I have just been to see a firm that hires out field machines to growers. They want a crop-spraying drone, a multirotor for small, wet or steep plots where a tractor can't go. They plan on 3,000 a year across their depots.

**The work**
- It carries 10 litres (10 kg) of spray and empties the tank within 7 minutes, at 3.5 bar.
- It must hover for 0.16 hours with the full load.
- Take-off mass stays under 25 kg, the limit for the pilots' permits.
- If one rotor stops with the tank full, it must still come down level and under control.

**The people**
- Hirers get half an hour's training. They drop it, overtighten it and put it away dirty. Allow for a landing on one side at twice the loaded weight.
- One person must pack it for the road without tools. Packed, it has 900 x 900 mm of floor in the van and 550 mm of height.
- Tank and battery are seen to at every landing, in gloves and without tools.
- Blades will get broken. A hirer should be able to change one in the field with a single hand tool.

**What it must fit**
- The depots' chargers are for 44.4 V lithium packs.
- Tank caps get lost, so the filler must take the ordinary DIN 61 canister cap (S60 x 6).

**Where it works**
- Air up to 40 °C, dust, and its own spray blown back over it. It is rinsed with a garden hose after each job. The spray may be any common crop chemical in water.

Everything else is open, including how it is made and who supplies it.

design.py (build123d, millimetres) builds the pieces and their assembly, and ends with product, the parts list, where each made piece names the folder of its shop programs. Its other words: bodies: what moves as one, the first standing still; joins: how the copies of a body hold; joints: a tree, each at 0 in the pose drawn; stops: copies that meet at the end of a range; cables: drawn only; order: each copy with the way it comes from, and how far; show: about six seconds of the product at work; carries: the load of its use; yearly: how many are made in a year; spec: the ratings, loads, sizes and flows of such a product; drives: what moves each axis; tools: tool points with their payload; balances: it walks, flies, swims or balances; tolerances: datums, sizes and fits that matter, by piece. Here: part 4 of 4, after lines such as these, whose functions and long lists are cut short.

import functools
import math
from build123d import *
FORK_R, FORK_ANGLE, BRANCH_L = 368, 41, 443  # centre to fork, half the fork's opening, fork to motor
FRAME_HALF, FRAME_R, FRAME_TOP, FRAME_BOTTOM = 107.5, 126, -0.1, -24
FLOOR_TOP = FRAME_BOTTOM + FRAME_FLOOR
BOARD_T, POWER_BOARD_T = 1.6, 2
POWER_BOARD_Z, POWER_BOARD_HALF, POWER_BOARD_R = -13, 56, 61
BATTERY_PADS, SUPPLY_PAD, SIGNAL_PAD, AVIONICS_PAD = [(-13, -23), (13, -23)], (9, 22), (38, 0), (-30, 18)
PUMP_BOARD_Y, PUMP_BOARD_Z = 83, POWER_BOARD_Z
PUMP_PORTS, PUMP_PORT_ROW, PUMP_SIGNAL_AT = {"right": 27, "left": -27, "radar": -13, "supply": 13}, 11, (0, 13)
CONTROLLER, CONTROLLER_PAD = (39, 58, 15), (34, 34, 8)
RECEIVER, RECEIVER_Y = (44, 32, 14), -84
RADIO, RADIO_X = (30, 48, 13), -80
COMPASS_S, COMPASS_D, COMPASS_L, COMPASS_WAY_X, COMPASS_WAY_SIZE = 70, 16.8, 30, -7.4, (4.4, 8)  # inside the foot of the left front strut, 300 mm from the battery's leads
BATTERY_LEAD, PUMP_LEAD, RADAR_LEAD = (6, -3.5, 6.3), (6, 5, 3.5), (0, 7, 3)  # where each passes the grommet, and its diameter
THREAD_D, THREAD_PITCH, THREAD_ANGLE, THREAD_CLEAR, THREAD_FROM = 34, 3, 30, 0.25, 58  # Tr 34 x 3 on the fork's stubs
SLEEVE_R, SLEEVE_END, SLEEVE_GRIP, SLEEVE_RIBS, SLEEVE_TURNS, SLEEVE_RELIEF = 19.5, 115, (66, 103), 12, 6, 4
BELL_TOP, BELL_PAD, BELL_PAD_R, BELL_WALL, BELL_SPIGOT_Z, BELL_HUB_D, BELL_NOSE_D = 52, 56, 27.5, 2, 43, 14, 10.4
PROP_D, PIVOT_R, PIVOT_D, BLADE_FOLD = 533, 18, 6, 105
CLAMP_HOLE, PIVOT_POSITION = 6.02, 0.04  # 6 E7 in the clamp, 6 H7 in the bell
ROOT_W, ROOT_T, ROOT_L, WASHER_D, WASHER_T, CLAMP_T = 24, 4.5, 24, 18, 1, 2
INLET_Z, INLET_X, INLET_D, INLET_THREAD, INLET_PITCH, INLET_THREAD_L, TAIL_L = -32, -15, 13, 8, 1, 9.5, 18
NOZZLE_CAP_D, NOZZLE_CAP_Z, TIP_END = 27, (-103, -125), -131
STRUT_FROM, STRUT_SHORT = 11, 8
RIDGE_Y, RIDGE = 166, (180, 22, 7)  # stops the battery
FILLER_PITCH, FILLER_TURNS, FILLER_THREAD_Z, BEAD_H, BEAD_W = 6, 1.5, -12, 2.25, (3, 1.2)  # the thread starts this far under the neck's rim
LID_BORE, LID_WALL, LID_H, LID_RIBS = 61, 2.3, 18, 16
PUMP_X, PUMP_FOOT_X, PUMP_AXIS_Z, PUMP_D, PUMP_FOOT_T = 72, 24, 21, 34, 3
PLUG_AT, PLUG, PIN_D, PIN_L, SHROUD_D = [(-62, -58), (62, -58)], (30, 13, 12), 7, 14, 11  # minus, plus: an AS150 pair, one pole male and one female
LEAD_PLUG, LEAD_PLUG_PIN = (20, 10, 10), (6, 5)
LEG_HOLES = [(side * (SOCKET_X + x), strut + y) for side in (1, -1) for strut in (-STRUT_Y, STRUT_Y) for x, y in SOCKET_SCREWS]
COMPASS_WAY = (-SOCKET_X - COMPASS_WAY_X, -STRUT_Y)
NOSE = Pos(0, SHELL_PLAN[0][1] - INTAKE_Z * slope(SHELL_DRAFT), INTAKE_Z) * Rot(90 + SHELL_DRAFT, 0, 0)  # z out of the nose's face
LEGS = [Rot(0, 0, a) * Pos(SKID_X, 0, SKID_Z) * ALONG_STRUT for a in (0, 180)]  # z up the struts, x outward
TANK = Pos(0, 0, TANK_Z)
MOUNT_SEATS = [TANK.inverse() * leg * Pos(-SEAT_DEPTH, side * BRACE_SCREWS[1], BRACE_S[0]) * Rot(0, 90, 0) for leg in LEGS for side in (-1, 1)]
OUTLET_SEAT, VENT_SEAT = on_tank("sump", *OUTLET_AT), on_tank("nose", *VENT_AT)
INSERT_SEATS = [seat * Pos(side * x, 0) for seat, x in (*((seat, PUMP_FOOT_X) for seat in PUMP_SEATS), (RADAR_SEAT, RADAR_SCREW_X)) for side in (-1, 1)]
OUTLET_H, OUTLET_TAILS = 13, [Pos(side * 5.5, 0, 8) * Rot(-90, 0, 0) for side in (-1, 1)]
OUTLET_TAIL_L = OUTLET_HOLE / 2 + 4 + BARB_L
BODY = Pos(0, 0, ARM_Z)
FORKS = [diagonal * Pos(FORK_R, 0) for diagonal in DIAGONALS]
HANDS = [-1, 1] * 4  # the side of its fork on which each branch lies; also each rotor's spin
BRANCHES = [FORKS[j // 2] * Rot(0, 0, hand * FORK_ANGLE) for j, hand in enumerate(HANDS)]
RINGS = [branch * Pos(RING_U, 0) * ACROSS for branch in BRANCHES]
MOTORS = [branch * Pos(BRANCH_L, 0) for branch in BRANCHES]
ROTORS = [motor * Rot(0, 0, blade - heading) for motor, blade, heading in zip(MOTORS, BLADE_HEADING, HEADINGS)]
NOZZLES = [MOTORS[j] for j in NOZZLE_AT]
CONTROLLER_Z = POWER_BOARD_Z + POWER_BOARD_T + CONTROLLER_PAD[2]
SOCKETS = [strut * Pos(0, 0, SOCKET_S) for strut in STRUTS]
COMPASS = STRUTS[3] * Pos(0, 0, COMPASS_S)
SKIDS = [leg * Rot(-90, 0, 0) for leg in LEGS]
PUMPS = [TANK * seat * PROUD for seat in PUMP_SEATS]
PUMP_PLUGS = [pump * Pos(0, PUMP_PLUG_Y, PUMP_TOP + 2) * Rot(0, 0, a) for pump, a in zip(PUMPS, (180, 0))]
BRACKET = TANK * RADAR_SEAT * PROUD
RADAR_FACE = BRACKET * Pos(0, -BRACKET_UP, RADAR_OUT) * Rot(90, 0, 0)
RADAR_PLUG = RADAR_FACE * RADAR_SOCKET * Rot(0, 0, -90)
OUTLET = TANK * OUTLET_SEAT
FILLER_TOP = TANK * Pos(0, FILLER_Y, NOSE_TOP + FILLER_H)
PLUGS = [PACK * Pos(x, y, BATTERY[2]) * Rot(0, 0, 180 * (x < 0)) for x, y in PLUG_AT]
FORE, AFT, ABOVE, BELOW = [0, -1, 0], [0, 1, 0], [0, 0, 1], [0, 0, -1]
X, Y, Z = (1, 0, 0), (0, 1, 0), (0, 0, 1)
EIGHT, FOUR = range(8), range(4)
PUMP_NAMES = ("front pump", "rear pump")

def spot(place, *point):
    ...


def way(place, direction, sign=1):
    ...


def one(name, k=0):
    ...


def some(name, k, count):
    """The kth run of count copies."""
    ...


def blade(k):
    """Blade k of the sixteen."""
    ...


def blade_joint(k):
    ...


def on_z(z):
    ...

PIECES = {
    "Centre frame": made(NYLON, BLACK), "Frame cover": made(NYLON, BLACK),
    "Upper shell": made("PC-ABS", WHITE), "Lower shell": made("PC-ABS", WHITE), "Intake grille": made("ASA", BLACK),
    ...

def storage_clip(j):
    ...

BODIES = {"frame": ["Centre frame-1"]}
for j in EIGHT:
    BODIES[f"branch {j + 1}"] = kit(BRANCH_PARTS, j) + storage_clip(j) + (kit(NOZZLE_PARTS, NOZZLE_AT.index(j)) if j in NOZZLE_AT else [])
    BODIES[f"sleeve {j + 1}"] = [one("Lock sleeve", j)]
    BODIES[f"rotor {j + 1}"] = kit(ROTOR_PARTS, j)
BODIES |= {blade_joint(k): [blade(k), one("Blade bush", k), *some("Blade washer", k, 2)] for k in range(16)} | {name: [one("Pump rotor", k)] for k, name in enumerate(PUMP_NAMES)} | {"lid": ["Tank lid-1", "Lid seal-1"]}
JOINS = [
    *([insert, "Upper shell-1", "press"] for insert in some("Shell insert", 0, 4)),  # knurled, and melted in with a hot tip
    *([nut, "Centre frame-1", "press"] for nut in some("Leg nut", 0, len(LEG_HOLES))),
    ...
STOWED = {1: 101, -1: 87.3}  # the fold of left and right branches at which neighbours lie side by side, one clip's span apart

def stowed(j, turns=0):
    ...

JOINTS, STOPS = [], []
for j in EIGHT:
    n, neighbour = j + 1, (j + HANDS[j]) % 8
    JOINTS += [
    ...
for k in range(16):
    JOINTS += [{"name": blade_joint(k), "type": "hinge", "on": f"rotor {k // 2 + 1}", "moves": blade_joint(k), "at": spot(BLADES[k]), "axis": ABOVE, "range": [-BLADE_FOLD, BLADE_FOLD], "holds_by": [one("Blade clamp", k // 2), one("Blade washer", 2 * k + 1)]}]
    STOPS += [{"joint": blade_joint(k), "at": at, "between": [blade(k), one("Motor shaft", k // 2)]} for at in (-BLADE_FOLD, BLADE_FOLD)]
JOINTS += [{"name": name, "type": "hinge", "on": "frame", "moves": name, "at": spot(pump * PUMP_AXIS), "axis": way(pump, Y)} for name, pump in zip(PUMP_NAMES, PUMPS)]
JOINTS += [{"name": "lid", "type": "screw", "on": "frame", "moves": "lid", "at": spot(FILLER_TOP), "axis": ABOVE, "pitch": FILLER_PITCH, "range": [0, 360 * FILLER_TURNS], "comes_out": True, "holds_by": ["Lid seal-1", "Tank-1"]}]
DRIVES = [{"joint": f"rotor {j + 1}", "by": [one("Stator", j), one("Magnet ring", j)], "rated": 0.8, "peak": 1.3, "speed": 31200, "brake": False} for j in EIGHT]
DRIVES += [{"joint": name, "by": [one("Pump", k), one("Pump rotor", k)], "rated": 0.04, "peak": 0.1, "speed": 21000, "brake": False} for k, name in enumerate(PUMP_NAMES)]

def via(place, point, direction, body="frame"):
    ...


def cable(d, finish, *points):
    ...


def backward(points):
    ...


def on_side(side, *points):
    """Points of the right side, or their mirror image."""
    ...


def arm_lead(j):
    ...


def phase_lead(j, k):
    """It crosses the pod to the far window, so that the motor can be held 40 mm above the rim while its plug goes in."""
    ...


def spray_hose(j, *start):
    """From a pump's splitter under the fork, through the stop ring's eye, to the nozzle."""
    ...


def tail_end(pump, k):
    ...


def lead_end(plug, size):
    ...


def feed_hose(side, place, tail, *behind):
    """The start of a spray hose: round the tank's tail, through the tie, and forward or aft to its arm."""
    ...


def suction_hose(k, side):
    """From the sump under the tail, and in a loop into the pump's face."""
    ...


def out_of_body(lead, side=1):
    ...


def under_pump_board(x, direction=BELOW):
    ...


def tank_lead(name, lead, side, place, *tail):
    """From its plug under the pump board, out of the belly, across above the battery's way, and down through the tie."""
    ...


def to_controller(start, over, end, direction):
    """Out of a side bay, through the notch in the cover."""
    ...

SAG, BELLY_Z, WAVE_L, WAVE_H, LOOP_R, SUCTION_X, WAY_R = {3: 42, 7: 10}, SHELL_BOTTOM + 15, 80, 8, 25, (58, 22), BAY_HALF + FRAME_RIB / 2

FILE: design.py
# Supply rails, each with its source:
#   44.4 V (50.4 V full), 80 A in hover and 145 A peak: battery with its protection board, a male and a female plug, 8 AWG leads, distribution board. Pulling a plug cuts every drive; there is no stop button.
#   44.4 V, 18 A peak a rotor: distribution board, 30 A fuse, keyed plug, four-core arm lead (16 AWG pair, two-way command line and its return), keyed plug, 25 A speed controller with shunt, thermistor and lamps, keyed plug, three phase leads, stator.
#   5 V, 1.2 A, for the avionics alone: its own fuse and converter on the distribution board; flight controller, and through it the satellite receiver, the radio and the compass.
#   12 V, 1.7 A and 4.2 A peak a pump: distribution board, 4 A fuse, pump board; for each pump a 5 A converter that limits its current, off unless commanded; 10 A plug, lead, sealed plug, pump.
#   12 V, 0.2 A: a third converter on the pump board, limited to 0.6 A; plug, four-core lead, sealed plug, height radar.
# The flight controller's eight rotor commands reach the arm plugs through the distribution board. The motors have no brakes or encoders.
CABLES = [
    *(arm_lead(j) for j in EIGHT),
    *(phase_lead(j, k) for j in EIGHT for k in range(3)),
    *(cable(BATTERY_LEAD[2], finish, via(BODY, (*pad_at, POWER_BOARD_Z), BELOW), *out_of_body(BATTERY_LEAD, side), *on_side(side, via(TANK, (6, -16, 110), (0, 0.5, -1))), *backward([lead_end(plug, PLUG)]))
      for pad_at, side, plug, finish in zip(BATTERY_PADS, (-1, 1), PLUGS, ("black rubber", "red rubber"))),
    cable(3.5, "red rubber", via(BODY, (*SUPPLY_PAD, POWER_BOARD_Z), BELOW), via(BODY, (SUPPLY_PAD[0], 53, BELLY_Z + 4), AFT), under_pump_board(PUMP_PORTS["supply"], ABOVE)),
    *(tank_lead(name, PUMP_LEAD, side, "pump lead", lead_end(plug, LEAD_PLUG)) for name, side, plug in zip(("right", "left"), (1, -1), PUMP_PLUGS)),
    tank_lead("radar", RADAR_LEAD, -1, "radar lead", lead_end(RADAR_PLUG, LEAD_PLUG), via(TANK, (-30, 276, -12), (-1, 0, 0.4)), via(TANK, (-110, 264, 2), (-1, -0.6, 0.1))),
    to_controller([via(BODY, (0, PUMP_BOARD_Y + PUMP_SIGNAL_AT[1], PUMP_BOARD_Z + BOARD_T), Z)], (0, WAY_R + 12), (0, CONTROLLER[1] / 2), FORE),
    to_controller([via(BODY, (0, RECEIVER_Y, FLOOR_TOP + RECEIVER[2]), Z)], (0, -WAY_R - 6), (0, -CONTROLLER[1] / 2), AFT),
    to_controller([via(BODY, (RADIO_X, 3, FLOOR_TOP + RADIO[2]), Z)], (-WAY_R - 6, 3), (-CONTROLLER[0] / 2, 3), X),
    to_controller([via(COMPASS, on_z(COMPASS_L), Z), via(SOCKETS[3], (COMPASS_WAY_X + 1, 0, -2 * STRUT_SHORT), Z), via(BODY, (*COMPASS_WAY, FRAME_BOTTOM), (0.25, 0, 1)), via(BODY, (-92, -36, 5), (0.5, 1, 0.1))],
                  (-WAY_R - 6, -3), (-CONTROLLER[0] / 2, -3), X),
    cable(4, "black rubber", via(BODY, (*SIGNAL_PAD, POWER_BOARD_Z + POWER_BOARD_T), Z), via(BODY, (CONTROLLER[0] / 2, 0, CONTROLLER_Z + 10), (-1, 0, 0))),
    cable(3, "red rubber", via(BODY, (*AVIONICS_PAD, POWER_BOARD_Z + POWER_BOARD_T), Z), via(BODY, (-CONTROLLER[0] / 2, AVIONICS_PAD[1], CONTROLLER_Z + 3), X)),
    suction_hose(0, 1), suction_hose(1, -1),
    spray_hose(7, *feed_hose(1, "front hose", tail_end(0, 0), via(TANK, (124, 248, -36), (0.5, -0.7, 0.7)))),
    spray_hose(4, *feed_hose(-1, "front hose", tail_end(0, 1), via(TANK, (0, 254, -46), (1, 0, 0.2)), via(TANK, (PUMP_X, 257, -30), (1, 0, 0.1)), via(TANK, (114, 247, -22), (1, -0.9, 0.4)))),
    spray_hose(0, *feed_hose(1, "rear hose", tail_end(1, 0), via(TANK, (0, 264, -44), (1, 0, 0.3)), via(TANK, (PUMP_X, 265, -28), (1, 0, 0.15)), via(TANK, (120, 251, -12), (0.8, -0.9, 0.4)))),
    spray_hose(3, *feed_hose(-1, "rear hose", tail_end(1, 1), via(TANK, (130, 260, -30), (0.4, -0.4, 1)))),
]


# ---- Order of assembly
def put(copies, direction=None, travel=40):
    return {"put": [copies] if isinstance(copies, str) else copies} | ({"from": list(direction), "travel": travel} if direction else {})


def group(name, *steps):
    return {"group": name, "steps": list(steps)}


def bearing(j, k):
    return [one("Bearing outer ring", 2 * j + k), one("Bearing inner ring", 2 * j + k)]


def motor_steps(j):
    """The motor is built and balanced aside, and so is its controller."""
    return [
        group(f"bell {j + 1}", put(one("Bell", j)), put(one("Motor shaft", j), ABOVE, 60), put(one("Magnet ring", j), BELOW), put(one("Fan", j), BELOW)),
        group(f"motor {j + 1}", put(one("Motor base", j)), put(bearing(j, 1), BELOW), put(one("Bearing spacer", j), BELOW), put(bearing(j, 0), BELOW), put([one("Stator", j), one("Wave washer", j)], ABOVE), put(f"@bell {j + 1}", ABOVE, 50),
              put(one("Bearing shim", j), BELOW, 15), put(one("Shaft clip", j), way(ROTORS[j], X, -1), 12), put(one("Pod seal", j), BELOW, 15)),
        group(f"controller {j + 1}", put(one("Speed controller", j)), put([one("Pod plug", j), one("Phase plug", j)], ABOVE, 15))]


def branch_steps(j):
    """The pod goes on its tube open: the arm lead is drawn up out of it and plugged in, then the phase leads, and the motor shuts it."""
    out, far = way(BRANCHES[j], X), BRANCH_L
    sleeve = {"put": [one("Lock sleeve", j)], "path": [[round(length * v, 3) for v in out] for length in (SLEEVE_TURNS * THREAD_PITCH, far)], "lead": THREAD_PITCH, "at": spot(BRANCHES[j])}
    return [put(one("Branch tube", j), out, 50), sleeve, put(one("Stop ring", j), out, far), put(one("Ring screw", j), way(RINGS[j], X, -1), 20), *(put(clip, out, far) for clip in storage_clip(j)),
            put(one("Pod", j), out, 60), put(one("Lamp lens", j), out, 15), put(one("Key screw", j), BELOW), put(some("Neck nut", j, 2), BELOW), put(some("Neck screw", j, 2), ABOVE),
            {"put": [f"@controller {j + 1}"], "path": [[0, 0, 1], [0, 0, 40]]}, put(some("Controller screw", j, 2), ABOVE), put(f"@motor {j + 1}", ABOVE), put(some("Motor screw", j, 4), BELOW)]


def arm_steps(k):
    pair = (2 * k, 2 * k + 1)
    return [*(step for j in pair for step in motor_steps(j)),
            group(f"arm {k + 1}", put(one("Fork half", 2 * k + 1)), put([one("Inner arm", k), *some("Hinge end", k, 2)], ABOVE), put(some("Hinge bush", k, 2), ABOVE), put(one("Fork half", 2 * k), ABOVE),
                  put(some("Fork screw", k, 5) + some("Hinge screw", k, 2), ABOVE, 50), put(some("Fork nut", k, 5) + some("Hinge nut", k, 2), BELOW), *(step for j in pair for step in branch_steps(j)),
                  put(one("Arm grommet", k), way(FORKS[k], X, -1), 90))]


def leg_steps(k):
    out, inward, along = way(LEGS[k], X), way(LEGS[k], X, -1), way(LEGS[k], Z)
    tees, braces, sleeves = some("Tee half", k, 4), some("Brace half", k, 4), some("Skid sleeve", k, 2)
    struts = [one("Strut", 2 * k), "@compass strut" if k else "Strut-2"]
    return group(f"leg {k + 1}", put(one("Skid", k)), put(tees[1::2], inward), *(put(strut, out) for strut in struts), put(tees[::2], out), put(some("Tee screw", k, 4), out), put(some("Tee nut", k, 4), inward),
                 put(braces[1::2], inward), put(braces[::2], out), put(some("Brace screw", k, 6), out), put(some("Brace nut", k, 6), inward), put(some("Leg socket", k, 2), along, 60),
                 put(sleeves[0], way(SKIDS[k], Z), 140), put(sleeves[1], way(SKIDS[k], Z, -1), 140))


def nozzle_steps(k):
    return [group(f"nozzle {k + 1}", put(one("Nozzle stem", k)), put(one("Hose tail", k), way(NOZZLES[k], X, -1))), put(f"@nozzle {k + 1}", BELOW), put(some("Stem screw", k, 2), BELOW),
            put(one("Valve seal", k), BELOW), put(one("Nozzle valve", k), BELOW), put(one("Nozzle tip", k), BELOW), put(one("Nozzle cap", k), BELOW)]


def blade_steps(k):
    """A blade keeps its bush and both washers."""
    lower, upper = some("Blade washer", k, 2)
    return [group(blade_joint(k), put(blade(k)), put(one("Blade bush", k), ABOVE, 10), put(lower, BELOW, 10), put(upper, ABOVE, 10)), put(f"@{blade_joint(k)}", ABOVE)]


BEHIND, FROM_NOSE = way(BRACKET, Z), way(NOSE, Z)
ORDER = [
    put("Centre frame-1"), put(some("Leg nut", 0, len(LEG_HOLES)), ABOVE),
    group("distribution", put("Distribution board-1"), put([*some("Arm plug", 0, 8), "Controller pad-1"], ABOVE, 15), put("Flight controller-1", ABOVE, 25)),
    put(["@distribution"], ABOVE), put(["Pump board-1", "Satellite receiver-1", "Radio-1"], ABOVE), put(some("Board screw", 0, 7), ABOVE),
    *(step for k in FOUR for step in (*arm_steps(k), put(f"@arm {k + 1}", ABOVE, 60))),
    put("Frame cover-1", ABOVE), put(some("Frame bolt", 0, 16), ABOVE), put(some("Frame nut", 0, 16), BELOW),
    # the pumps' and the radar's leads are plugged to the pump board now, and hang out of the belly with their sealed plugs
    group("belly", put("Lower shell-1"), put("Lead grommet-1", BELOW, 15)), put("@belly", BELOW, 70),
    group("compass strut", put("Strut-4"), put("Compass-1", way(COMPASS, Z, -1), COMPASS_S + COMPASS_L)),
    *(step for k in (0, 1) for step in (leg_steps(k), put(f"@leg {k + 1}", BELOW, 50))),
    put(some("Socket screw", 0, len(LEG_HOLES)), BELOW, 25),
    group("crown", put("Upper shell-1"), put(some("Shell insert", 0, 4), BELOW, 15)), put("@crown", ABOVE), put(some("Shell screw", 0, 4), BELOW, 80),
    group("intake", put("Intake grille-1"), put("Air filter-1", way(NOSE, Z, -1))), put("@intake", FROM_NOSE), put(some("Grille screw", 0, 2), FROM_NOSE),
    group("radar", put("Radar bracket-1"), put("Radar-1", way(RADAR_FACE, Z)), put(some("Radar screw", 0, 2), way(RADAR_FACE, Z, -1), 15)),
    group("tank", put("Tank-1"), *(put(one(name, k), way(seat, Z), 25) for name, seats in (("Tank insert", INSERT_SEATS), ("Mount insert", MOUNT_SEATS)) for k, seat in enumerate(seats)),
          put("Tank outlet-1", way(OUTLET, Z)), put("Tank vent-1", way(VENT_SEAT, Z)), put("Tank plug-1", AFT),
          *(step for k, pump in enumerate(PUMPS) for step in (put([one("Pump", k), one("Pump rotor", k)], way(pump, Z)), put([one("Splitter", k), *some("Pump screw", k, 2)], way(pump, Z)))),
          put("@radar", BEHIND), put(some("Bracket screw", 0, 2), BEHIND, 20),
          *(put(some("Tank spacer", k, 2), way(leg, X)) for k, leg in enumerate(LEGS))),
    put("@tank", BELOW, 320),
    group("lid", put("Tank lid-1"), put("Lid seal-1", BELOW, 25)), {"put": ["@lid"], "path": [[0, 0, FILLER_PITCH * (FILLER_TURNS + 0.5)], [0, 0, LID_H]], "lead": FILLER_PITCH, "at": spot(FILLER_TOP)},
    *(put(some("Tank screw", k, 2), way(leg, X), 70) for k, leg in enumerate(LEGS)),
    *(put(plug, way(place, Z), 15) for plug, place in zip(("Pump plug-1", "Pump plug-2", "Radar plug-1"), (*PUMP_PLUGS, RADAR_PLUG))),
    *(step for k in FOUR for step in nozzle_steps(k)), {"put": some("Hose tie", 0, 2), "in_place": "wound"},
    *(step for k in range(16) for step in blade_steps(k)), put(some("Blade clamp", 0, 8), ABOVE), put(some("Blade spring", 0, 16), ABOVE), put(some("Blade screw", 0, 16), ABOVE),
    *({"put": [copy], "path": [[0, 0, RIDGE[2] + 3], [0, 300, 0]]} for copy in ("Battery pad-1", "Battery-1")),  # over the ridge, and out at the tail by its grip
    {"put": ["Battery strap-1"], "in_place": "wound"}, put(["Battery socket-1", "Battery plug-1"], ABOVE, 20),
]

SPIN_TURNS = 8
SHOW = [
    {"light": True, "seconds": 0.3},
    {"move": {f"rotor {j + 1}": stowed(j, SPIN_TURNS)[f"rotor {j + 1}"] for j in EIGHT} | {name: 360 * SPIN_TURNS for name in PUMP_NAMES}, "seconds": 3, "steady": True},
    {"move": {name: value for j in EIGHT for name, value in stowed(j, SPIN_TURNS).items()}, "seconds": 1},
    *({"move": {f"fold {j + 1}": angle for j in EIGHT if HANDS[j] == hand}, "seconds": 1} for hand, angle in STOWED.items()),
]

# ---- Ratings: each rotor lifts 5.1 kg at most; the tank is vented and bears only its liquid's weight; the pumps give 3.5 bar, and their relief valves open at 5
LOADS = [{"on": "Bell-1", "newtons": 50, "way": ABOVE, "at": spot(MOTORS[0], 0, 0, BELL_PAD)}, {"in": "Tank-1", "bar": 0.02}, {"in": "Nozzle stem-1", "bar": 5}]
FLOWS = [{"of": "water", "bar": 0.02, "in": spot(FILLER_TOP, 0, 0, -5), "out": spot(OUTLET * OUTLET_TAILS[0], 0, 0, OUTLET_TAIL_L - 1), "bore": 3},
         {"of": "water", "bar": 3.5, "in": spot(NOZZLES[0], INLET_X - TAIL_L + 1, 0, INLET_Z), "out": spot(NOZZLES[0], 0, 0, TIP_END + 3.5), "bore": 0.8}]

# ---- The blade screws' shoulders go through the clamp into the bell: both pairs of holes are reamed to close positions
TOLERANCES = {name: {"datums": [[PIVOT_R / 2, PIVOT_R / 2, face], [-PIVOT_R, 0, hole], [PIVOT_R, 0, hole]],
                     "features": [{"at": [side * PIVOT_R, 0, hole], "d": d, "size": "H7", "position": PIVOT_POSITION} for side in (-1, 1)]}
              for name, d, face, hole in (("Bell", PIVOT_D, BELL_PAD, BELL_PAD - 1), ("Blade clamp", CLAMP_HOLE, 0, CLAMP_T / 2))}

product = {
    "name": "Eight-rotor crop sprayer, 10 litres",
    "yearly": 3000,
    "pieces": {name: piece if "bought" in piece else {"folder": name.lower().replace(" ", "_"), **piece} for name, piece in PIECES.items()},
    "bodies": BODIES,
    "joins": JOINS,
    "joints": JOINTS,
    "stops": STOPS,
    "drives": DRIVES,
    "tools": [{"on": "Tank-1", "at": spot(TANK, 0, -20, -22), "payload_kg": 10}],
    "balances": True,
    "cables": CABLES,
    "order": ORDER,
    "show": SHOW,
    "tolerances": TOLERANCES,
    "carries": [{"on": ["Tank-1"], "newtons": 98}],
    "spec": {"grams": 14000, "volts": 44.4, "watts": 3560, "run_hours": 0.16, "loads": LOADS, "flows": FLOWS},  # 8.8 kg, and 5.2 kg of battery
}
